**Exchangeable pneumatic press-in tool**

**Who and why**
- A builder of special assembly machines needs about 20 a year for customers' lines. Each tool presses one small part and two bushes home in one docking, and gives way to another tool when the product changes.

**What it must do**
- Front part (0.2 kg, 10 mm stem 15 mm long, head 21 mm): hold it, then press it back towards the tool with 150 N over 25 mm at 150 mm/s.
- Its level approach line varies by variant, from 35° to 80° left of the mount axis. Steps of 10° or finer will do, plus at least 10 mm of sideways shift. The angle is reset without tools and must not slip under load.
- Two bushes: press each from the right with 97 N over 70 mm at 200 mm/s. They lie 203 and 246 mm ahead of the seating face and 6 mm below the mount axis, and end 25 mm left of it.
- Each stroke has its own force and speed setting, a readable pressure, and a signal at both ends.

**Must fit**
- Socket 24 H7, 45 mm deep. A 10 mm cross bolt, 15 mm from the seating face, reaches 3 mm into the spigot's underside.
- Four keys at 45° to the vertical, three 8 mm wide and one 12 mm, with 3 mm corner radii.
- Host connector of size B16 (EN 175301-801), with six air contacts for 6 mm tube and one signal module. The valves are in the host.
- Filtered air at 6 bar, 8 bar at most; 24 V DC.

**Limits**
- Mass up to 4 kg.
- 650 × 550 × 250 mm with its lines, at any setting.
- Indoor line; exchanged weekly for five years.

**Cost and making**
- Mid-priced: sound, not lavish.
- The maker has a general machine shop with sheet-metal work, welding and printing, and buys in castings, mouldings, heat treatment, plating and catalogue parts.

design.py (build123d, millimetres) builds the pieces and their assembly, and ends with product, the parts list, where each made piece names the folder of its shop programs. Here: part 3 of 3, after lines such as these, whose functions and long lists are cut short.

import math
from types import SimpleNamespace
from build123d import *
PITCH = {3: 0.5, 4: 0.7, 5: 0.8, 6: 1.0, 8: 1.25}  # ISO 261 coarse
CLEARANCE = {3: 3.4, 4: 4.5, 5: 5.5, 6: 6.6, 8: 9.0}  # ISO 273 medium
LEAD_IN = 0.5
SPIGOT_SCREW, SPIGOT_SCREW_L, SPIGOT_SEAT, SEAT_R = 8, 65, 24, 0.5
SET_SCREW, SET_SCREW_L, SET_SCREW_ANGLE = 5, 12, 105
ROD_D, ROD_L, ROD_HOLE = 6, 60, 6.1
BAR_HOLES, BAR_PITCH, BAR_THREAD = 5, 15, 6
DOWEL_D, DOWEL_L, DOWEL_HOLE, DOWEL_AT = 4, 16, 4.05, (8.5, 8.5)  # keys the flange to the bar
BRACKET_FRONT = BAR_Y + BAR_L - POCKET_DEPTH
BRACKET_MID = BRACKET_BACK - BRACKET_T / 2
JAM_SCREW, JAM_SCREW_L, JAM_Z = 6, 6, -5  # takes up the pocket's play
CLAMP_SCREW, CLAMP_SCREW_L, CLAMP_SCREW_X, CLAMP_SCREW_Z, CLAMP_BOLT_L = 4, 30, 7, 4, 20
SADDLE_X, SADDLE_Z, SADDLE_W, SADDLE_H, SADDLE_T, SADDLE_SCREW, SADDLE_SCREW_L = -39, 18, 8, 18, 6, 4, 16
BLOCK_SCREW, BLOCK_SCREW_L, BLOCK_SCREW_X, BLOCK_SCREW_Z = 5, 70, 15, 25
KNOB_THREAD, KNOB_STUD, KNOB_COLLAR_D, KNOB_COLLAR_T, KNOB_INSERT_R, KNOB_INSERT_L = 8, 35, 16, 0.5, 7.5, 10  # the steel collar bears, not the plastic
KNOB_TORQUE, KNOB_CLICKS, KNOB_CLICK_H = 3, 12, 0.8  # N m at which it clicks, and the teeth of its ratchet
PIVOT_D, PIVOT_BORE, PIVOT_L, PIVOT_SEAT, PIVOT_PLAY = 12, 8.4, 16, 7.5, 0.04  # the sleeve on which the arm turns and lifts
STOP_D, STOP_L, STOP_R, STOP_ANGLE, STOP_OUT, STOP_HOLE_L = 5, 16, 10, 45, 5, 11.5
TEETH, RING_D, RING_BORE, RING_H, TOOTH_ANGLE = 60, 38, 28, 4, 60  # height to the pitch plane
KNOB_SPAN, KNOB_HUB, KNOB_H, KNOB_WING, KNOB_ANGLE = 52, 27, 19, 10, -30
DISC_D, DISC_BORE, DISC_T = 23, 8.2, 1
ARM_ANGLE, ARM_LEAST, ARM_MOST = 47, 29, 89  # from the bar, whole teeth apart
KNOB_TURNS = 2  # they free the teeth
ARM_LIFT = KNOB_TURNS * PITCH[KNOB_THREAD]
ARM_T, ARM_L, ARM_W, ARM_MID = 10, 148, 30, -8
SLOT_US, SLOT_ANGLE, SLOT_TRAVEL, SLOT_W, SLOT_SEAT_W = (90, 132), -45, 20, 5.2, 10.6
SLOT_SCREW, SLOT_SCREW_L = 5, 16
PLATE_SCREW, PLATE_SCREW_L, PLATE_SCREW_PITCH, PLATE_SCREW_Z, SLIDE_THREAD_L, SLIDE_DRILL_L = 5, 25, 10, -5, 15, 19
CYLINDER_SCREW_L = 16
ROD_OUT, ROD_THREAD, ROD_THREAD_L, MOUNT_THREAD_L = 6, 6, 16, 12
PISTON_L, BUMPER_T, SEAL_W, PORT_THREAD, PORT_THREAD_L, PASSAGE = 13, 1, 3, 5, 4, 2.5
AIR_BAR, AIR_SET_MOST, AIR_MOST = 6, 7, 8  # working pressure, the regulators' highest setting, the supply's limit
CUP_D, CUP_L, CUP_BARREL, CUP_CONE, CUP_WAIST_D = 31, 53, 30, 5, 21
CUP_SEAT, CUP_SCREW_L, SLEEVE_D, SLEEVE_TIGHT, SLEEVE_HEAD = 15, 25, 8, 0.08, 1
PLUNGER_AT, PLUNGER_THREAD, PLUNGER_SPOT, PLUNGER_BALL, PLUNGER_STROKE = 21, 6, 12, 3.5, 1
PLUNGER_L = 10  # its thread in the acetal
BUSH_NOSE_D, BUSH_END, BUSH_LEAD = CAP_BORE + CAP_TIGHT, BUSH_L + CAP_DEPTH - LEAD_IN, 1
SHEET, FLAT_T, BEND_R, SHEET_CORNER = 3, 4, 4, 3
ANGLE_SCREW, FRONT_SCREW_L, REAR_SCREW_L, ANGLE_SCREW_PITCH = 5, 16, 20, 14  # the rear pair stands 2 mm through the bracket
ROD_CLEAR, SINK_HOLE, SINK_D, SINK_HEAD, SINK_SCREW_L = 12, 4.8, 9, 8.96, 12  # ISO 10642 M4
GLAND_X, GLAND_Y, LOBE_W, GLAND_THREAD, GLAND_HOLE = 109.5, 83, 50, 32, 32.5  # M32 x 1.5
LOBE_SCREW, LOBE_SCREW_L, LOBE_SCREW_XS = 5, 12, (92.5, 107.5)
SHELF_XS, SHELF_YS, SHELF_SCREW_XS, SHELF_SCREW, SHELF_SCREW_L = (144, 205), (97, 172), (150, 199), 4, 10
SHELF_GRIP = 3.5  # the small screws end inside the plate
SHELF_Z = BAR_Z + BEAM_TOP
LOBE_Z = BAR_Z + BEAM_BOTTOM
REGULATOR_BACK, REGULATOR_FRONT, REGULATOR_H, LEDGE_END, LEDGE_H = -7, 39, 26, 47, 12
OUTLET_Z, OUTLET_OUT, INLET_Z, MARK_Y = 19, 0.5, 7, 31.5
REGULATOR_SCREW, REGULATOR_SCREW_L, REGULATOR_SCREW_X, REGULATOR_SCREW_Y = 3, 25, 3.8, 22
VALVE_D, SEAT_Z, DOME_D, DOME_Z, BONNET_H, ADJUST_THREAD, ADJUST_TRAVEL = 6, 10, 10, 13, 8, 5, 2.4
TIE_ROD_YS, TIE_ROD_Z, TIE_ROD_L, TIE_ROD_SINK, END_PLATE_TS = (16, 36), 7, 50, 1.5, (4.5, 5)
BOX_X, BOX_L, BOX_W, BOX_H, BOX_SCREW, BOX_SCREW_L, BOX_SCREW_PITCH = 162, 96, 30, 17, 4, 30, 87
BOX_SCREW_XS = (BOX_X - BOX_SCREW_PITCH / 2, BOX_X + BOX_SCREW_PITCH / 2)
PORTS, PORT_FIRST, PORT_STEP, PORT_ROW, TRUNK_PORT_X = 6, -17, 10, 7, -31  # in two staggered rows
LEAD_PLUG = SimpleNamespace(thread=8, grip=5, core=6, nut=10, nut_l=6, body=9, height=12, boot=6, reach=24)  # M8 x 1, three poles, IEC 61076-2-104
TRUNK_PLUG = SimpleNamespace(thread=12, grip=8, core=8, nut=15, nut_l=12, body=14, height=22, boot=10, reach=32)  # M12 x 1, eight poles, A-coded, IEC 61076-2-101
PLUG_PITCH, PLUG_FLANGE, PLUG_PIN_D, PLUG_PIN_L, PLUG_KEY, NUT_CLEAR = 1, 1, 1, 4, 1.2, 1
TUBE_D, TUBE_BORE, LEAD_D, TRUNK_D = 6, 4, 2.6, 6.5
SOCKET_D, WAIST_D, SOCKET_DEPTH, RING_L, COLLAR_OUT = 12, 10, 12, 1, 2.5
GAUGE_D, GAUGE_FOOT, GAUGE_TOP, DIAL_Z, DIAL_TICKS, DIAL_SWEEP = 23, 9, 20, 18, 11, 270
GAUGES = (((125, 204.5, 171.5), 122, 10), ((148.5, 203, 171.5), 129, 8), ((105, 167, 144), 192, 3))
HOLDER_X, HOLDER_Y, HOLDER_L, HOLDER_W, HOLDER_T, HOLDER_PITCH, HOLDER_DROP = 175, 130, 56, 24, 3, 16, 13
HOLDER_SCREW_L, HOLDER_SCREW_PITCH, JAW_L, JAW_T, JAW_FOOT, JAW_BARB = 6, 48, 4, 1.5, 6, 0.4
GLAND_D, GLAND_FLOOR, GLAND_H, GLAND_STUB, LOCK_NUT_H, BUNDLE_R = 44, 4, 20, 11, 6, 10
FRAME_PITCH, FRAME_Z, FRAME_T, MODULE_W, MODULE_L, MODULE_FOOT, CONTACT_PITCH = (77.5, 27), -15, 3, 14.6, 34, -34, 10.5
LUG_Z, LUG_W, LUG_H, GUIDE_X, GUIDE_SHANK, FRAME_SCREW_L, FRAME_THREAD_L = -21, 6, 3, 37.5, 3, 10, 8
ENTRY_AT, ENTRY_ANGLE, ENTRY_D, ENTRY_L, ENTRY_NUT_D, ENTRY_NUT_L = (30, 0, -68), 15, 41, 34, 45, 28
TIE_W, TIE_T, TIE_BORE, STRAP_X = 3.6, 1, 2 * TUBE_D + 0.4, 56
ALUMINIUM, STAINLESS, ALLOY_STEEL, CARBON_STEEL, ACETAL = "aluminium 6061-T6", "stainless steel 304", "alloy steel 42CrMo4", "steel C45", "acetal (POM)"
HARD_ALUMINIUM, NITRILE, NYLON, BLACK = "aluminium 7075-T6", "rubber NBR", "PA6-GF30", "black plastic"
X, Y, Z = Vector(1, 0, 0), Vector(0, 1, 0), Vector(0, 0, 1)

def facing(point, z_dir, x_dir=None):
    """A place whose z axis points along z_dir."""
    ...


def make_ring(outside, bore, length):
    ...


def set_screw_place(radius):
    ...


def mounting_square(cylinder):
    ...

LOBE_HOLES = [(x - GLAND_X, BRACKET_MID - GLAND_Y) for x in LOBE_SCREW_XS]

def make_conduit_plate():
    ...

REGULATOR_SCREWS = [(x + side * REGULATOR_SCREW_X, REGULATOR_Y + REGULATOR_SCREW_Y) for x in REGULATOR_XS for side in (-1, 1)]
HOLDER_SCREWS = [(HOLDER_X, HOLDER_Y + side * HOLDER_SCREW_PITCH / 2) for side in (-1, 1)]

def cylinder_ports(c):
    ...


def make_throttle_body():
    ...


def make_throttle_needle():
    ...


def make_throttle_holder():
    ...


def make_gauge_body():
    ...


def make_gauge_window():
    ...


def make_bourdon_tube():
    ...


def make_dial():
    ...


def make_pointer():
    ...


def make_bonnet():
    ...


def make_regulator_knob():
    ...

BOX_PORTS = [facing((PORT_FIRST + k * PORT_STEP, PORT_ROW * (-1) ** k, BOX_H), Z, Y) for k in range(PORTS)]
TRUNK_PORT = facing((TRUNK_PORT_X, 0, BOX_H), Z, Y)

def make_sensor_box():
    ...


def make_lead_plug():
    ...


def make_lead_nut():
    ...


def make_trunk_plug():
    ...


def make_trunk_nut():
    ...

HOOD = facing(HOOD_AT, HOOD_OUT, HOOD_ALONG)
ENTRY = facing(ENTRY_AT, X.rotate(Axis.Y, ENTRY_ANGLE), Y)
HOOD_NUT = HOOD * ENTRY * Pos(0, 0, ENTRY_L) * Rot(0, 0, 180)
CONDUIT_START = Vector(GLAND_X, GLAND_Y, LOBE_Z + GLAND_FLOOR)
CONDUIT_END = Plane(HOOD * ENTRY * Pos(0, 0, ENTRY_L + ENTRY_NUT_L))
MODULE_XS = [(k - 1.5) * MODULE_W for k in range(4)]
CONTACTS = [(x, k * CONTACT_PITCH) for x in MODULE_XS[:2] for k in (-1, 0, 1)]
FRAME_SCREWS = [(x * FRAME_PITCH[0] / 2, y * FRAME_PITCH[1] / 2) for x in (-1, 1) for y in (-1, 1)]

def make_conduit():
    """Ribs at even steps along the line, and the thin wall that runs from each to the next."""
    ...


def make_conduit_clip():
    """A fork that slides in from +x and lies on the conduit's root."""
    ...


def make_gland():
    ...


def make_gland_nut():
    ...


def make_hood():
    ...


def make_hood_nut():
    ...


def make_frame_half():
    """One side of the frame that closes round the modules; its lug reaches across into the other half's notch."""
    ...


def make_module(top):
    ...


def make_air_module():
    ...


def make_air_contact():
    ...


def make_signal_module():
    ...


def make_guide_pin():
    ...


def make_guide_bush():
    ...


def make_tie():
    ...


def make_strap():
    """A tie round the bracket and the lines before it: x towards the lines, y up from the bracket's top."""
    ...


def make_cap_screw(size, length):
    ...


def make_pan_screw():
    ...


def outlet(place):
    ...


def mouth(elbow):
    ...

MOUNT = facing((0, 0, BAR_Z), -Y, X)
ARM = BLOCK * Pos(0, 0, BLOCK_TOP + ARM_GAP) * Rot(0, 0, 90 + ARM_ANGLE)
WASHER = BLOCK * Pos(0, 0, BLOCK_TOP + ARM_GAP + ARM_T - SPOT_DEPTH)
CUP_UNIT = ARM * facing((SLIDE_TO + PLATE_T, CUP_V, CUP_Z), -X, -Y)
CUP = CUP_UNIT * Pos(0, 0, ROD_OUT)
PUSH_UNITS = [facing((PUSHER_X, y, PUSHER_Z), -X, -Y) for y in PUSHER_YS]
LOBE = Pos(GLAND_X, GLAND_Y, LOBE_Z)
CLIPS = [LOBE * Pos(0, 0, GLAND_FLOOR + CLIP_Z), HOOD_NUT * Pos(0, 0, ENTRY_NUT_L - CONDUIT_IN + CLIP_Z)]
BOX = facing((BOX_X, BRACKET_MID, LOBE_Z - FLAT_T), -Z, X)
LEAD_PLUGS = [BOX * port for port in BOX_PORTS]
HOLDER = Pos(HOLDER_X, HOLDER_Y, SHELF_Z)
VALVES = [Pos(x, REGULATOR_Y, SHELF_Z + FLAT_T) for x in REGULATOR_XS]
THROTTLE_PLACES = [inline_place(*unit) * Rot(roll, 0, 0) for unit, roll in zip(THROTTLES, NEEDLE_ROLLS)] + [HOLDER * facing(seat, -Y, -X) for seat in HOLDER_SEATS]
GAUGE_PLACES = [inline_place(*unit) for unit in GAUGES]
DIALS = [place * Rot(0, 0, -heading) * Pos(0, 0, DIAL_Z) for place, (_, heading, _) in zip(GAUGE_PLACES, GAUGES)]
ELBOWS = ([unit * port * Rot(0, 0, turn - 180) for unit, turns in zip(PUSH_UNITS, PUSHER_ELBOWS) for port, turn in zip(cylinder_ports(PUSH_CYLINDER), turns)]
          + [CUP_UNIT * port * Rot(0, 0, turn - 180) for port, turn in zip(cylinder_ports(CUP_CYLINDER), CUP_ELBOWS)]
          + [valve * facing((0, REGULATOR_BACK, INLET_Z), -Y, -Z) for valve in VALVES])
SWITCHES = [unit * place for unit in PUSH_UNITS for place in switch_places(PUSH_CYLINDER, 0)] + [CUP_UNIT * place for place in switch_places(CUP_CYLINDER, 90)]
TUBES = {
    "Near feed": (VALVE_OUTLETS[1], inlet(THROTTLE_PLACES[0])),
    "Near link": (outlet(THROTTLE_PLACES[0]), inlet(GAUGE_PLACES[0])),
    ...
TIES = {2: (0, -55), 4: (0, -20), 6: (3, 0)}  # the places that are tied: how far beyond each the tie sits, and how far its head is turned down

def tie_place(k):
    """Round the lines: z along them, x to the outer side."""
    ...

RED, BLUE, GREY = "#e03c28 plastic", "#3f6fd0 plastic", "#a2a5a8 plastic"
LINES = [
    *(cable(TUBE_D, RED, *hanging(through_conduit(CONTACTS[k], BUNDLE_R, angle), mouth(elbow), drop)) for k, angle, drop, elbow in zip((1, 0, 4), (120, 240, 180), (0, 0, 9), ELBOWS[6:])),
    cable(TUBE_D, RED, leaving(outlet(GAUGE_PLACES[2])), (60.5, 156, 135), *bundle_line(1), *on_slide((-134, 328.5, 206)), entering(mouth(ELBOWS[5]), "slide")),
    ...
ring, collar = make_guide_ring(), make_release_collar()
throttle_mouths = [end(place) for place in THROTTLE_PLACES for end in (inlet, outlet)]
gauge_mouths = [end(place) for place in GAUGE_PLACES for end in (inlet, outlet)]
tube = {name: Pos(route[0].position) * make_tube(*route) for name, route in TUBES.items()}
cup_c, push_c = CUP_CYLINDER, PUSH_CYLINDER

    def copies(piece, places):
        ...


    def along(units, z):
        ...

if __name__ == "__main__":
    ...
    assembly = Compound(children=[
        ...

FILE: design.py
        *copies(make_ring(5, 3.2, REGULATOR_H + BONNET_H - 5 - DOME_Z - 6), along(VALVES, DOME_Z + 6)),  # Regulator main spring
        *copies(make_bonnet(), along(VALVES, REGULATOR_H)),  # Regulator bonnet
        *copies(make_regulator_knob(), along(VALVES, REGULATOR_H + BONNET_H + ADJUST_TRAVEL)),  # Regulator knob
        *copies(make_cap_screw(REGULATOR_SCREW, REGULATOR_SCREW_L), [Pos(x, y, SHELF_Z + FLAT_T - SHELF_GRIP + REGULATOR_SCREW_L) for x, y in REGULATOR_SCREWS]),  # Regulator screw
        BOX * make_sensor_box(),  # Sensor box-1
        Pos(BOX_SCREW_XS[1], BRACKET_MID, LOBE_Z - FLAT_T) * make_ring(2 * BOX_SCREW, CLEARANCE[BOX_SCREW], FLAT_T),  # Box spacer-1
        *copies(make_cap_screw(BOX_SCREW, BOX_SCREW_L), [BOX * Pos(x - BOX_X, 0, BOX_H) for x in BOX_SCREW_XS]),  # Box screw
        *copies(make_lead_plug(), LEAD_PLUGS),  # Lead plug
        *copies(make_lead_nut(), LEAD_PLUGS),  # Lead plug nut
        BOX * TRUNK_PORT * make_trunk_plug(),  # Trunk plug-1
        BOX * TRUNK_PORT * make_trunk_nut(),  # Trunk plug nut-1
        HOLDER * make_throttle_holder(),  # Throttle holder-1
        *copies(make_cap_screw(REGULATOR_SCREW, HOLDER_SCREW_L), [facing((x, y, SHELF_Z - HOLDER_T), -Z) for x, y in HOLDER_SCREWS]),  # Holder screw
        *copies(make_throttle_body(), THROTTLE_PLACES),  # Throttle body
        *copies(make_throttle_needle(), [place * facing((0, 0, 0), Y) for place in THROTTLE_PLACES]),  # Throttle needle
        *copies(make_ring(4.24, 2.8, 0.8), [place * facing((0, 3.2, 0), Y) for place in THROTTLE_PLACES]),  # Throttle seal
        *copies(ring, throttle_mouths),  # Throttle ring
        *copies(collar, throttle_mouths),  # Throttle collar
        *copies(make_gauge_body(), GAUGE_PLACES),  # Gauge body
        *copies(make_bourdon_tube(), along(DIALS, GAUGE_FOOT + 2 - DIAL_Z)),  # Gauge Bourdon tube
        *copies(make_dial(), DIALS),  # Gauge dial
        *copies(make_pointer(), [dial * Rot(0, 0, -45 + DIAL_SWEEP) for dial in DIALS]),  # Gauge pointer
        *copies(make_gauge_window(), along(GAUGE_PLACES, GAUGE_TOP)),  # Gauge window
        *copies(ring, gauge_mouths),  # Gauge ring
        *copies(collar, gauge_mouths),  # Gauge collar
        tube["Near feed"],  # Near feed tube-1
        tube["Near link"],  # Near link tube-1
        tube["Near loop"],  # Near loop tube-1
        tube["Far feed"],  # Far feed tube-1
        tube["Far link"],  # Far link tube-1
        tube["Far loop"],  # Far loop tube-1
        tube["Cup feed"],  # Cup feed tube-1
        tube["Cup link"],  # Cup link tube-1
        LOBE * Pos(0, 0, -FLAT_T) * make_conduit_plate(),  # Conduit plate-1
        *copies(make_cap_screw(LOBE_SCREW, LOBE_SCREW_L), [LOBE * facing((x, y, -FLAT_T), -Z) for x, y in LOBE_HOLES]),  # Lobe screw
        LOBE * make_gland(),  # Gland-1
        LOBE * Pos(0, 0, -FLAT_T) * make_gland_nut(),  # Gland nut-1
        Pos(CONDUIT_START) * make_conduit(),  # Conduit-1
        *copies(make_conduit_clip(), CLIPS),  # Conduit clip
        HOOD * make_hood(),  # Hood-1
        HOOD_NUT * make_hood_nut(),  # Hood nut-1
        *copies(make_frame_half(), [HOOD * Rot(0, 0, turn) for turn in (0, 180)]),  # Frame half
        *copies(make_pan_screw(), [HOOD * Pos(x, y, FRAME_Z + FRAME_T) for x, y in FRAME_SCREWS]),  # Frame screw
        *copies(make_air_module(), [HOOD * Pos(x, 0) for x in MODULE_XS[:2]]),  # Air module
        *copies(make_air_contact(), [HOOD * Pos(x, y, MODULE_FOOT) for x, y in CONTACTS]),  # Air contact
        HOOD * Pos(MODULE_XS[2], 0) * make_signal_module(),  # Signal module-1
        HOOD * Pos(MODULE_XS[3], 0) * make_module(-8),  # Blank module-1
        HOOD * Pos(-GUIDE_X, 0, FRAME_Z + FRAME_T) * make_guide_pin(),  # Guide pin-1
        HOOD * Pos(GUIDE_X, 0, FRAME_Z + FRAME_T) * make_guide_bush(),  # Guide bush-1
        facing((STRAP_X, BRACKET_FRONT, SHELF_Z), -X, -Y) * make_strap(),  # Bracket tie-1
        *copies(make_tie(), [tie_place(k) for k in TIES]),  # Tube tie
    ])

    def made(material, finish):
        return {"material": material, "finish": finish}

    def thread(male, d, start, end, pitch=None):
        return {"male": male, "d": d, "pitch": pitch or PITCH[d], "from": list(start), "to": list(end)}

    def unit(name, parts):
        """The parts of a bought unit: finish, material, and threads if it has any."""
        return {part: {"bought": name, "finish": finish, "material": material, **({"threads": threads} if threads else {})} for part, (finish, material, *threads) in parts.items()}

    def cylinder_unit(title, c):
        ports = [thread(False, PORT_THREAD, port.position, port.position - Y * (PORT_THREAD_L + LEAD_IN)) for port in cylinder_ports(c)]
        mounts = [thread(False, c.thread, (x, y, z), (x, y, z + way * MOUNT_THREAD_L)) for x, y in mounting_square(c) for z, way in ((0, -1), (-c.length, 1))]
        end = thread(c.male, ROD_THREAD, (0, 0, ROD_OUT), (0, 0, ROD_OUT + (ROD_THREAD_L if c.male else -MOUNT_THREAD_L)))
        return unit(f"compact air cylinder {c.bore} x {c.stroke}, double-acting, {'non-rotating, ' if c.flats else ''}{'extended male' if c.male else 'female'} rod end, 10 bar", {
            f"{title} barrel": ("aluminium", "aluminium 6063-T6", *ports, *mounts), f"{title} front cover": ("aluminium", ALUMINIUM), f"{title} rear cover": ("aluminium", ALUMINIUM),
            f"{title} bush": ("bronze", "sintered bronze"), f"{title} rod seal": ("black rubber", NITRILE), f"{title} bumper": ("black rubber", NITRILE),
            f"{title} rod": ("stainless steel", STAINLESS, end), f"{title} piston seal": ("black rubber", NITRILE), f"{title} magnet": ("dark grey plastic", "PA6")})

    def socket_parts(title):
        return {f"{title} ring": ("nickel", "zinc"), f"{title} collar": ("#3c4cc0 plastic", ACETAL)}

    def cap(size, length):
        return {"bought": f"ISO4762 M{size}x{length}", "finish": "zinc steel"}

    machined = {
        "Spigot": made(ALLOY_STEEL, "polished steel"), "Collar": made(CARBON_STEEL, "nickel"), "Arm": made(HARD_ALUMINIUM, "aluminium"),
        **{name: made(ALUMINIUM, "aluminium") for name in ("Flange", "Bar", "Bar clamp", "Side bracket", "Pivot block", "Slide plate", "Cylinder plate", "Pusher bush")},
        **{name: made(ACETAL, "white plastic") for name in ("Cup", "Pusher cap")},
        **{name: made(STAINLESS, "stainless steel") for name in ("Front angle", "Rear angle", "Conduit plate", "Regulator plate")},
    }
    machined["Pusher bush"]["threads"] = [thread(False, ROD_THREAD, (0, 0, 0), (0, 0, BUSH_END))]
    cup_unit, push_unit = cylinder_unit("Cup cylinder", cup_c), cylinder_unit("Pusher cylinder", push_c)
    elbow_unit = unit("push-in swivel elbow M5 for 6 mm tube, 10 bar", {
        "Elbow stud": ("nickel", "brass C360", thread(True, PORT_THREAD, (0, 0, 0), (0, 0, LEAD_IN - PORT_THREAD_L))), "Elbow body": (BLACK, "PBT-GF30"),
        "Elbow gasket": ("black rubber", NITRILE), "Elbow seal": ("black rubber", NITRILE), **socket_parts("Elbow")})
    throttle_unit = unit("in-line one-way throttle for 6 mm tube, 10 bar", {
        "Throttle body": (BLACK, "PBT-GF30", thread(False, 4, (0, 11, 0), (0, 5, 0), 0.5)), "Throttle needle": ("blackened steel", "brass C360", thread(True, 4, (0, 0, 11), (0, 0, 5), 0.5)),
        "Throttle seal": ("black rubber", NITRILE), **socket_parts("Throttle")})
    gauge_unit = unit("in-line pressure gauge 23 mm for 6 mm tube, 0 to 10 bar", {
        "Gauge body": (BLACK, "PBT-GF30"), "Gauge Bourdon tube": ("bronze", "phosphor bronze"), "Gauge dial": ("white paint", "aluminium 5052-H32"),
        "Gauge pointer": ("black paint", "aluminium 5052-H32"), "Gauge window": ("clear", "PC"), **socket_parts("Gauge")})
    regulator_unit = unit("miniature pressure regulator with return flow, 14 mm valve section, 0.2 to 7 bar, inlet 10 bar", {
        "Regulator body": ("#c9c9c6 plastic", "PBT-GF30", thread(False, PORT_THREAD, (0, REGULATOR_BACK, INLET_Z), (0, REGULATOR_BACK + PORT_THREAD_L - LEAD_IN, INLET_Z)),
                           thread(False, DOME_D, (0, 0, REGULATOR_H), (0, 0, REGULATOR_H - 3), 0.75)),
        "Regulator plug": ("brass", "brass C360"), "Regulator poppet spring": ("stainless steel", STAINLESS),
        "Regulator poppet": ("brass", "brass C360"), "Regulator piston": ("white plastic", ACETAL), "Regulator main spring": ("steel", "spring steel"),
        "Regulator bonnet": ("#c9c9c6 plastic", "PBT-GF30", thread(False, ADJUST_THREAD, (0, 0, BONNET_H), (0, 0, BONNET_H - 4)), thread(True, DOME_D, (0, 0, 0), (0, 0, -3), 0.75)),
        "Regulator knob": ("dark grey plastic", ACETAL, thread(True, ADJUST_THREAD, (0, 0, 0), (0, 0, -ADJUST_TRAVEL - 5)))})
    hood_unit = unit("heavy-duty connector hood B16 with side entry and conduit nut", {
        "Hood": (BLACK, NYLON, *(thread(False, 3, (x, y, FRAME_Z), (x, y, FRAME_Z - FRAME_THREAD_L)) for x, y in FRAME_SCREWS),
                 thread(False, GLAND_THREAD, *((ENTRY * Pos(0, 0, z)).position for z in (ENTRY_L, ENTRY_L - GLAND_STUB - 2)), 1.5)),
        "Hood nut": (BLACK, NYLON, thread(True, GLAND_THREAD, (0, 0, 0), (0, 0, -GLAND_STUB), 1.5))})
    lead_unit = unit("angled sensor plug M8, three poles, moulded on the switch's lead", {
        "Lead plug": (BLACK, "TPU"), "Lead plug nut": ("nickel", "zinc", thread(True, LEAD_PLUG.thread, (0, 0, 0), (0, 0, -LEAD_PLUG.grip), PLUG_PITCH))})
    trunk_unit = unit("angled cable socket M12, eight poles, moulded on the trunk", {
        "Trunk plug": (BLACK, "TPU"), "Trunk plug nut": ("nickel", "zinc", thread(False, TRUNK_PLUG.thread, (0, 0, NUT_CLEAR), (0, 0, NUT_CLEAR + TRUNK_PLUG.grip + PLUG_FLANGE), PLUG_PITCH))})
    box_threads = [*(thread(False, LEAD_PLUG.thread, port.position, port.position - Z * (LEAD_PLUG.grip + PLUG_FLANGE), PLUG_PITCH) for port in BOX_PORTS),
                   thread(True, TRUNK_PLUG.thread, TRUNK_PORT.position, TRUNK_PORT.position + Z * (TRUNK_PLUG.grip + NUT_CLEAR), PLUG_PITCH)]

    knob_unit = unit(f"torque-limiting wing knob {KNOB_SPAN} mm, clicks at {KNOB_TORQUE} N m, with steel collar and stud M{KNOB_THREAD} x {KNOB_STUD}", {
        "Wing knob": (BLACK, NYLON), "Wing knob stud": ("zinc steel", CARBON_STEEL, thread(True, KNOB_THREAD, (0, 0, -KNOB_COLLAR_T), (0, 0, -KNOB_COLLAR_T - KNOB_STUD)))})
    pieces = {
        **{name: {"folder": name.lower().replace(" ", "_"), **piece} for name, piece in machined.items()},
        **cup_unit, **push_unit, **elbow_unit, **throttle_unit, **gauge_unit, **regulator_unit, **hood_unit, **lead_unit, **trunk_unit, **knob_unit,
        **unit(f"serrated locking ring {RING_D} x {RING_BORE}, {TEETH} Hirth teeth, with locating pins, hardened 55 HRC", {"Locking ring": ("blackened steel", "sintered steel")}),
        **unit(f"hardened and ground sleeve {PIVOT_D} x {PIVOT_BORE} x {PIVOT_L}", {"Pivot sleeve": ("steel", "bearing steel 100Cr6")}),
        **unit(f"disc spring {DISC_D} x {DISC_BORE} x {DISC_T}, 1.7 high when free", {"Disc spring": ("blackened steel", "spring steel")}),
        **unit(f"wedge lock washer pair M{BLOCK_SCREW}", {"Block washer": ("zinc steel", CARBON_STEEL)}),
        **unit(f"spacer M{BOX_SCREW} x {FLAT_T}", {"Box spacer": ("aluminium", ALUMINIUM)}),
        **unit("snap-in holder for three in-line throttles", {"Throttle holder": (BLACK, ACETAL)}),
        **unit("large washer 8.4 x 24 x 2", {"Knob washer": ("stainless steel", STAINLESS)}),
        **unit("flanged compression limiter M6 x 15, knurled, heat-treated 35 HRC", {"Cup sleeve": ("zinc steel", CARBON_STEEL)}),
        **unit("ball plunger M6 with hexagon collar, reinforced spring, 28 to 40 N", {"Ball plunger": ("stainless steel", STAINLESS, thread(True, PLUNGER_THREAD, (0, 0, 0), (0, 0, -PLUNGER_L)))}),
        **unit("drop-in magnetic cylinder switch PNP 24 V 10 mA with clamp screw", {"Cylinder switch": ("dark grey plastic", "PA6")}),
        **unit("six-way M8 sensor distribution box with M12 trunk connector, 24 V 2 A", {"Sensor box": (BLACK, "PBT-GF30", *box_threads)}),
        **unit("conduit gland M32 x 1.5", {"Gland": (BLACK, "PA6", thread(True, GLAND_THREAD, (0, 0, 0), (0, 0, -GLAND_STUB), 1.5))}),
        **unit("locking clip for a 32 mm conduit fitting", {"Conduit clip": (BLACK, ACETAL)}),
        **unit("gland lock nut M32 x 1.5", {"Gland nut": (BLACK, "PA6", thread(False, GLAND_THREAD, (0, 0, 0), (0, 0, -LOCK_NUT_H), 1.5))}),
        **unit("valve block end plate, tapped", {"Left end plate": ("#c9c9c6 paint", "aluminium A380", *(thread(False, REGULATOR_SCREW, (0, y, TIE_ROD_Z), (-END_PLATE_TS[0], y, TIE_ROD_Z)) for y in TIE_ROD_YS))}),
        **unit("valve block end plate, plain", {"Right end plate": ("#c9c9c6 paint", "aluminium A380")}),
        **unit("hinged frame B16 for four modules, half", {"Frame half": ("zinc", "zinc", thread(False, GUIDE_SHANK, (-GUIDE_X, 0, FRAME_Z + FRAME_T), (-GUIDE_X, 0, FRAME_Z)))}),
        **unit("pneumatic connector module, three ways", {"Air module": ("#1488dc plastic", "PC")}),
        **unit("pneumatic contact for 6 mm tube, 8 bar, 500 matings", {"Air contact": ("dark grey plastic", ACETAL)}),
        **unit("signal connector module with crimp pins, 50 V 4 A", {"Signal module": ("#dcd8cc plastic", "PC")}),
        **unit("blank connector module", {"Blank module": ("#dcd8cc plastic", "PC")}),
        **unit("connector guide pin", {"Guide pin": ("nickel", "brass C360", thread(True, GUIDE_SHANK, (0, 0, 0), (0, 0, -FRAME_T)))}),
        **unit("connector guide bush", {"Guide bush": ("nickel", "brass C360", thread(True, GUIDE_SHANK, (0, 0, 0), (0, 0, -FRAME_T)))}),
        **unit("screw-on tie saddle", {"Tie saddle": ("white plastic", "PA6")}),
        "Conduit": {"bought": "slit ribbed conduit 32 mm", "finish": BLACK, "material": "PP", "flexible": True},
        **{f"{name} tube": {"bought": f"polyurethane air tube 6 x 4, 10 bar, {name.lower()}", "finish": RED, "material": "TPU", "tube": TUBE_D} for name in TUBES},
        "Bracket tie": {"bought": "cable tie 3.6 x 150", "finish": "#e4e0d6 plastic", "material": "PA6", "flexible": True},
        "Tube tie": {"bought": "cable tie 3.6 x 100", "finish": "#e4e0d6 plastic", "material": "PA6", "flexible": True},
        "Key rod": {"bought": f"ISO2338 {ROD_D}x{ROD_L}"}, **{f"{name} dowel": {"bought": f"ISO2338 {DOWEL_D}x{DOWEL_L}"} for name in ("Flange", "Block", "Plate")},
        **unit(f"hardened dowel pin {STOP_D} m6 x {STOP_L}", {"Stop pin": ("steel", "bearing steel 100Cr6")}),
        "Jam screw": {"bought": f"ISO4026 M{JAM_SCREW}x{JAM_SCREW_L}", "finish": "zinc steel"},
        "Set screw": {"bought": f"ISO4026 M{SET_SCREW}x{SET_SCREW_L}", "finish": "zinc steel"},
        "Spigot screw": cap(SPIGOT_SCREW, SPIGOT_SCREW_L), "Bar screw": cap(BAR_THREAD, CLAMP_BOLT_L), "Clamp screw": cap(CLAMP_SCREW, CLAMP_SCREW_L),
        "Saddle screw": cap(SADDLE_SCREW, SADDLE_SCREW_L), "Block screw": cap(BLOCK_SCREW, BLOCK_SCREW_L), "Slot screw": cap(SLOT_SCREW, SLOT_SCREW_L),
        "Plate screw": cap(PLATE_SCREW, PLATE_SCREW_L), "Cylinder screw": cap(cup_c.thread, CYLINDER_SCREW_L), "Cup screw": cap(ROD_THREAD, CUP_SCREW_L),
        "Front angle screw": cap(ANGLE_SCREW, FRONT_SCREW_L), "Rear angle screw": cap(ANGLE_SCREW, REAR_SCREW_L),
        "Regulator screw": cap(REGULATOR_SCREW, REGULATOR_SCREW_L), "Holder screw": cap(REGULATOR_SCREW, HOLDER_SCREW_L), "Box screw": cap(BOX_SCREW, BOX_SCREW_L),
        "Tie rod": cap(REGULATOR_SCREW, TIE_ROD_L), "Lobe screw": cap(LOBE_SCREW, LOBE_SCREW_L),
        "Sunk screw": {"bought": f"ISO10642 M{push_c.thread}x{SINK_SCREW_L}", "finish": "zinc steel"}, "Button screw": {"bought": f"ISO7380 M{SHELF_SCREW}x{SHELF_SCREW_L}", "finish": "zinc steel"},
        "Frame screw": {"bought": f"ISO7045 M3x{FRAME_SCREW_L}"}, "Slot washer": {"bought": f"ISO7089 M{SLOT_SCREW}"}, "Lock nut": {"bought": f"ISO4032 M{ROD_THREAD}"},
    }

    def named(name, *numbers):
        return [f"{name}-{n}" for n in numbers]

    def first(name, count):
        return named(name, *range(1, count + 1))

    def parts(of, n):
        """The copies that make up the n-th unit of a kind."""
        each = {"Cup cylinder bumper": 2, "Pusher cylinder bumper": 2, "Throttle ring": 2, "Throttle collar": 2, "Gauge ring": 2, "Gauge collar": 2}
        return [f"{name}-{(n - 1) * each.get(name, 1) + k + 1}" for name in of for k in range(each.get(name, 1))]

    def moving(title, n):
        return [f"{title} {part}-{n}" for part in ("rod", "piston seal", "magnet")]

    def cylinder_joins(title, n):
        seats = (("front cover", n, "barrel"), ("rear cover", n, "barrel"), ("bush", n, "front cover"), ("rod seal", n, "front cover"), ("bumper", 2 * n - 1, "front cover"), ("bumper", 2 * n, "rear cover"))
        return [[f"{title} {part}-{k}", f"{title} {seat}-{n}", "crimp" if seat == "barrel" else "press"] for part, k, seat in seats]

    def socket_joins(title, count, each):
        return [join for k in range(count * each) for join in ([f"{title} ring-{k + 1}", f"{title} body-{k // each + 1}", "press"], [f"{title} collar-{k + 1}", f"{title} ring-{k + 1}", "snap"])]

    def put(names, way, travel):
        return {"put": names, "from": [round(v, 4) for v in way], "travel": travel}

    def out_of(place):
        return Plane(place).z_dir

    inward, slot_way = out_of(CUP_UNIT), Plane(ARM * Rot(0, 0, SLOT_ANGLE)).x_dir
    cup_force, push_force = (round(AIR_BAR / 10 * math.pi * c.bore ** 2 / 4) for c in (cup_c, push_c))
    tube_ends = {"Near feed": ("Regulator body-2", "Throttle body-1"), "Near link": ("Throttle body-1", "Gauge body-1"), "Near loop": ("Gauge body-1", "Elbow body-2"),
                 "Far feed": ("Regulator body-3", "Throttle body-2"), "Far link": ("Throttle body-2", "Gauge body-2"), "Far loop": ("Gauge body-2", "Elbow body-4"),
                 "Cup feed": ("Regulator body-1", "Throttle body-3"), "Cup link": ("Throttle body-3", "Gauge body-3")}

    product = {
        "name": "Exchangeable pneumatic tool with swing arm",
        "yearly": 20,
        "pieces": pieces,
        "bodies": {
            "frame": ["Bar-1"],
            "knob": parts(knob_unit, 1),
            "arm": ["Arm-1", "Locking ring-2", "Knob washer-1", "Disc spring-1", "Tube tie-2"],
            "slide": ["Slide plate-1", "Cylinder plate-1", *first("Slot screw", 2), *first("Slot washer", 2), *first("Plate screw", 2), *first("Plate dowel", 2), *first("Cylinder screw", 4), "Tube tie-3",
                      *(copy for copy in parts(cup_unit, 1) if copy not in moving("Cup cylinder", 1)), *parts(elbow_unit, 5), *parts(elbow_unit, 6), *named("Cylinder switch", 5, 6)],
            "cup": [*moving("Cup cylinder", 1), "Cup-1", "Cup sleeve-1", "Cup screw-1", "Ball plunger-1"],
            **{name: [*moving("Pusher cylinder", n), f"Lock nut-{n}", f"Pusher bush-{n}", f"Pusher cap-{n}"] for n, name in ((1, "near pusher"), (2, "far pusher"))},
        },
        # Screws in metal are set with threadlocker; the two slot screws, which are reset, have a locking patch instead, and the knob has its disc spring
        "joins": [
            *([rod, "Collar-1", "press"] for rod in first("Key rod", 2)), ["Flange dowel-1", "Bar-1", "press"], ["Stop pin-1", "Pivot block-1", "press"],
            *([dowel, "Side bracket-1", "press"] for dowel in first("Block dowel", 2)), *([dowel, "Slide plate-1", "press"] for dowel in first("Plate dowel", 2)),
            ["Pivot sleeve-1", "Pivot block-1", "press"], ["Locking ring-1", "Pivot block-1", "press"], ["Locking ring-2", "Arm-1", "press"],
            ["Cup sleeve-1", "Cup-1", "press"], *([throttle, "Throttle holder-1", "snap"] for throttle in named("Throttle body", 4, 5, 6)),
            *([f"Pusher cap-{n}", f"Pusher bush-{n}", "press"] for n in (1, 2)),
            # Each switch is clamped under the lips of its slot by a turn of its own screw
            *([switch, barrel, "clamp"] for switch, barrel in zip(first("Cylinder switch", 6), named("Pusher cylinder barrel", 1, 1, 2, 2) + named("Cup cylinder barrel", 1, 1))),
            # A push-in socket holds its tube by a grab ring and a lip seal, and lets go when its collar is pushed
            *([f"{name} tube-1", end, "press"] for name, ends in tube_ends.items() for end in ends),
            *(["Conduit-1", clip, "clamp"] for clip in first("Conduit clip", 2)), ["Bracket tie-1", "Side bracket-1", "tie"],
            # The contacts latch in their modules
            *([contact, f"Air module-{k // 3 + 1}", "press"] for k, contact in enumerate(first("Air contact", len(CONTACTS)))),
            # The insides of bought units come as sold, and each elbow swivels on its stud
            *cylinder_joins("Cup cylinder", 1), *cylinder_joins("Pusher cylinder", 1), *cylinder_joins("Pusher cylinder", 2),
            *socket_joins("Elbow", len(ELBOWS), 1), *socket_joins("Throttle", len(THROTTLE_PLACES), 2), *socket_joins("Gauge", len(GAUGES), 2),
            *([f"Elbow body-{n}", f"Elbow stud-{n}", "press"] for n in range(1, len(ELBOWS) + 1)),
            *([f"{part}-{n}", f"{seat}-{n}", "press"] for n in (1, 2, 3) for part, seat in (
                ("Gauge Bourdon tube", "Gauge body"), ("Gauge dial", "Gauge body"), ("Gauge window", "Gauge body"), ("Gauge pointer", "Gauge Bourdon tube"), ("Regulator plug", "Regulator body"))),
        ],
        "joints": [
            {"name": "knob", "type": "screw", "on": "frame", "moves": "knob", "at": WASHER.position, "axis": Z, "pitch": PITCH[KNOB_THREAD], "range": [0, 12 * 360], "comes_out": True},
            {"name": "swing", "type": "turn-slide", "on": "frame", "moves": "arm", "at": ARM.position, "axis": Z,
             "range": {"slide": [0, ARM_LIFT], "turn": [ARM_LEAST - ARM_ANGLE, ARM_MOST - ARM_ANGLE]}, "after": {"knob": KNOB_TURNS * 360, "swing.slide": ARM_LIFT}, "holds_by": first("Locking ring", 2)},
            {"name": "setting", "type": "slide", "on": "arm", "moves": "slide", "at": (ARM * Pos(SLOT_US[0], ARM_MID)).position, "axis": slot_way, "range": [-SLOT_TRAVEL / 2, SLOT_TRAVEL / 2],
             "holds_by": ["Slide plate-1", "Arm-1"]},
            # The cup's rod cannot turn. Those of the pushers can, which does nothing to their round caps
            {"name": "cup stroke", "type": "slide", "on": "slide", "moves": "cup", "at": CUP_UNIT.position, "axis": inward, "range": [0, cup_c.stroke]},
            *({"name": f"{name} stroke", "type": "slide", "on": "frame", "moves": f"{name} pusher", "at": place.position, "axis": -X, "range": [0, push_c.stroke]} for name, place in zip(("near", "far"), PUSH_UNITS)),
        ],
        "stops": [
            *({"joint": "swing.turn", "at": end - ARM_ANGLE, "between": ["Arm-1", "Stop pin-1"]} for end in (ARM_LEAST, ARM_MOST)),
            {"joint": "swing.slide", "at": 0, "between": first("Locking ring", 2)}, {"joint": "swing.slide", "at": ARM_LIFT, "between": ["Disc spring-1", "Wing knob stud-1"]},
            *({"joint": "setting", "at": side * SLOT_TRAVEL / 2, "between": ["Slot screw-1", "Arm-1"]} for side in (-1, 1)),
            *({"joint": joint, "at": at, "between": [f"{title} rod-{n}", f"{title} bumper-{2 * n - front}"]}
              for joint, title, n, c in (("cup stroke", "Cup cylinder", 1, cup_c), ("near stroke", "Pusher cylinder", 1, push_c), ("far stroke", "Pusher cylinder", 2, push_c))
              for at, front in ((0, 0), (c.stroke, 1))),
        ],
        "drives": [
            {"joint": "cup stroke", "by": ["Cup cylinder barrel-1", "Cup cylinder rod-1"], "rated": cup_force, "peak": round(cup_force * AIR_SET_MOST / AIR_BAR), "speed": 150},
            *({"joint": f"{name} stroke", "by": [f"Pusher cylinder barrel-{n}", f"Pusher cylinder rod-{n}"], "rated": push_force, "peak": round(push_force * AIR_SET_MOST / AIR_BAR), "speed": 200}
              for n, name in ((1, "near"), (2, "far"))),
        ],
        "tools": [{"on": "Cup-1", "at": (CUP * Pos(0, 0, CUP_L)).position, "payload_kg": 0.2}],
        # Air, 6 bar from the host's three 5/2 valves: three contacts feed the red lines, each through its regulator, throttle and gauge
        # to a rear port; the other three feed the blue lines, each through a throttle under the regulator plate to a front port. Every throttle meters the air that leaves its cylinder.
        # The blue ones set the pressing strokes: 0.035 l/s per bar give the cup 150 mm/s, and 0.03 give a pusher 200 mm/s.
        # The red ones set the way back, on which the air passes the regulator's return valve.
        # 24 V DC safety low voltage, 0.1 A, behind the host's 2 A fuse: signal module, eight-core trunk, M12 plug, sensor box, and an M8 plug and three-core lead to each of the six switches (10 mA each),
        # whose outputs return by the trunk to six inputs of the host. The tool works behind the host's guard, whose stop circuit dumps the air.
        "cables": LINES,
        "order": [
            {"put": ["Bar-1"]}, put(["Flange dowel-1"], -Y, 12),
            {"group": "mount", "steps": [{"put": ["Collar-1"]}, put(first("Key rod", 2), Y, 15), put(["Flange-1"], Y, 55), put(["Spigot-1"], -Y, 30),
                                         put(["Set screw-1"], out_of(MOUNT * set_screw_place(0)), 15)]},
            put(["@mount"], -Y, 45), put(["Spigot screw-1"], -Y, 85),
            {"group": "bracket", "steps": [{"put": ["Side bracket-1"]}, put(["Bar clamp-1"], -Y, 10), put(first("Clamp screw", 2), -Y, 35), put(["Tie saddle-1"], -Y, 10), put(["Saddle screw-1"], -Y, 20),
                                           put(first("Block dowel", 2), Y, 10)]},
            put(["@bracket"], Y, 45), put(["Jam screw-1"], -X, 35), put(["Bar screw-1"], Z, 30),
            {"group": "pivot", "steps": [{"put": ["Pivot block-1"]}, put(["Stop pin-1"], Z, 18), put(["Pivot sleeve-1"], Z, 10), put(["Locking ring-1"], Z, 20)]},
            put(["@pivot"], Y, 30), put(first("Block washer", 2), Y, 10), put(first("Block screw", 2), Y, 75),
            put(["Front angle-1"], Y, 10), put(first("Front angle screw", 2), Y, 90), *(put(parts(push_unit, n), X, 140) for n in (1, 2)), put(first("Sunk screw", 8), -X, 30),
            put(["Rear angle-1"], X, 35), put(named("Sunk screw", *range(9, 17)), X, 40), put(first("Rear angle screw", 2), Y, 90), put(first("Cylinder switch", 4), Z, 10),
            *(put(parts(elbow_unit, n), Z, 10) for n in (1, 2, 3, 4)), put(first("Lock nut", 2), -X, 20),
            *(step for n in (1, 2) for step in ({"group": f"head {n}", "steps": [{"put": [f"Pusher bush-{n}"]}, put([f"Pusher cap-{n}"], -X, 10)]}, put([f"@head {n}"], -X, 15))),
            {"group": "valve block", "steps": [{"put": ["Left end plate-1"]}, *(put(parts(regulator_unit, n), X, 10) for n in (1, 2, 3)), put(["Right end plate-1"], X, 10), put(first("Tie rod", 2), X, 55)]},
            {"group": "regulators", "steps": [{"put": ["Regulator plate-1"]}, put(["@valve block"], Z, 10), put(first("Regulator screw", 6), Z, 30),
                                              *(put(parts(elbow_unit, n), -Y, 10) for n in (7, 8, 9)), put(["Throttle holder-1"], -Z, 10), put(first("Holder screw", 2), -Z, 20),
                                              *(put(parts(throttle_unit, n), -Z, 15) for n in (4, 5, 6))]},
            put(["@regulators"], Z, 35), put(first("Button screw", 2), Z, 15),
            {"group": "lobe", "steps": [{"put": ["Conduit plate-1"]}, put(["Gland-1"], Z, 15), put(["Gland nut-1"], -Z, 15)]},
            put(["@lobe"], -Z, 30), put(first("Lobe screw", 2), -Z, 15),
            put(["Box spacer-1"], -Z, 10), put(["Sensor box-1"], -Z, 10), put(first("Box screw", 2), -Z, 35),
            {"group": "doweled slide", "steps": [{"put": ["Slide plate-1"]}, put(first("Plate dowel", 2), -inward, 10)]},
            {"group": "sleeved cup", "steps": [{"put": ["Cup-1"]}, put(["Cup sleeve-1"], inward, 55)]},
            {"group": "cup cylinder", "steps": [{"put": parts(cup_unit, 1)}, put(named("Cylinder switch", 5, 6), Plane(SWITCHES[4]).y_dir, 10), put(["Cylinder plate-1"], inward, 15), put(first("Cylinder screw", 4), inward, 25),
                                                put(["@sleeved cup"], inward, 10), put(["Cup screw-1"], inward, 65), put(["Ball plunger-1"], Plane(CUP).x_dir, 15),
                                                put(["@doweled slide"], inward, 10), put(first("Plate screw", 2), -inward, 30), *(put(parts(elbow_unit, n), Z, 10) for n in (5, 6))]},
            {"group": "arm", "steps": [{"put": ["Arm-1"]}, put(["Locking ring-2"], -Z, 10), put(["@cup cylinder"], -Z, 60), put(first("Slot washer", 2), Z, 10), put(first("Slot screw", 2), Z, 22)]},
            put(["@arm"], Z, 25), put(["Knob washer-1"], Z, 10), put(["Disc spring-1"], Z, 10), put(parts(knob_unit, 1), Z, 40),
            # The tubes are cut to length, bent by hand and pushed into their sockets
            *(step for name, n in (("Cup", 3), ("Far", 2), ("Near", 1)) for step in (
                {"put": [f"{name} feed tube-1"], "in_place": "threaded"}, put(parts(throttle_unit, n), Plane(THROTTLE_PLACES[n - 1]).x_dir, SOCKET_DEPTH + 1),
                {"put": [f"{name} link tube-1"], "in_place": "threaded"}, put(parts(gauge_unit, n), Plane(GAUGE_PLACES[n - 1]).x_dir, SOCKET_DEPTH + 1))),
            {"put": ["Near loop tube-1"], "in_place": "threaded"}, {"put": ["Far loop tube-1"], "in_place": "threaded"},
            put(["Conduit-1"], Z, 20), put(["Conduit clip-1"], X, 30),
            {"group": "insert", "steps": [{"put": ["Frame half-1"]}, *(put([module], -Plane(HOOD).y_dir, 10) for module in ("Air module-1", "Air module-2", "Signal module-1", "Blank module-1")),
                                          put(["Frame half-2"], -Plane(HOOD).y_dir, 25), put(["Guide pin-1", "Guide bush-1"], out_of(HOOD), 10), put(first("Air contact", len(CONTACTS)), -out_of(HOOD), 40)]},
            {"group": "plug", "steps": [{"put": parts(hood_unit, 1)}, put(["@insert"], out_of(HOOD), 40), put(first("Frame screw", 4), out_of(HOOD), 25)]},
            put(["@plug"], -CONDUIT_END.z_dir, 20), put(["Conduit clip-2"], Plane(CLIPS[1]).x_dir, 30),
            put(parts(trunk_unit, 1), -Z, 12), *(put(parts(lead_unit, n), -Z, 12) for n in range(1, PORTS + 1)),
            {"put": ["Bracket tie-1", *first("Tube tie", 3)], "in_place": "tied"},
        ],
        "show": [
            {"move": {"knob": KNOB_TURNS * 360}, "seconds": 0.5}, {"move": {"swing.slide": ARM_LIFT}, "seconds": 0.15},
            {"move": {"swing.turn": 30, "setting": 8}, "seconds": 0.9}, {"move": {"swing.turn": 0, "setting": 0}, "seconds": 0.8},
            {"move": {"swing.slide": 0}, "seconds": 0.15}, {"move": {"knob": 0}, "seconds": 0.5},
            {"move": {"cup stroke": cup_c.stroke}, "seconds": 0.6}, {"move": {"near stroke": push_c.stroke}, "seconds": 0.7}, {"move": {"far stroke": push_c.stroke}, "seconds": 0.7},
            {"move": {"cup stroke": 0, "near stroke": 0, "far stroke": 0}, "seconds": 1.2},
        ],
        "stands": False,
        "mounted": ["Spigot-1"],
        "part_of": "assembly robot",
        "spec": {
            "grams": 3150,
            "volts": 24,
            "work": [{"drive": joint, "by": "fluid", "out": joint, "travel": c.stroke, "newtons": round(0.8 * force), "rated": force}
                     for joint, c, force in (("cup stroke", cup_c, cup_force), ("near stroke", push_c, push_force), ("far stroke", push_c, push_force))],
            "loads": [{"on": "Cup-1", "newtons": cup_force, "way": -inward}, *({"on": f"Pusher cap-{n}", "newtons": push_force, "way": X} for n in (1, 2)),
                      *({"in": barrel, "bar": AIR_MOST} for barrel in ("Cup cylinder barrel-1", "Pusher cylinder barrel-1", "Pusher cylinder barrel-2"))],
            "flows": [{"of": "air", "bar": AIR_BAR, "in": (mouth(ELBOWS[feed]) * Pos(0, 0, -SOCKET_DEPTH - 1)).position, "out": end.position, "bore": 0.7}
                      for feed, end in ((6, outlet(GAUGE_PLACES[2]) * Pos(0, 0, -SOCKET_DEPTH - 1)), (7, ELBOWS[1]), (8, ELBOWS[3]))],
        },
    }
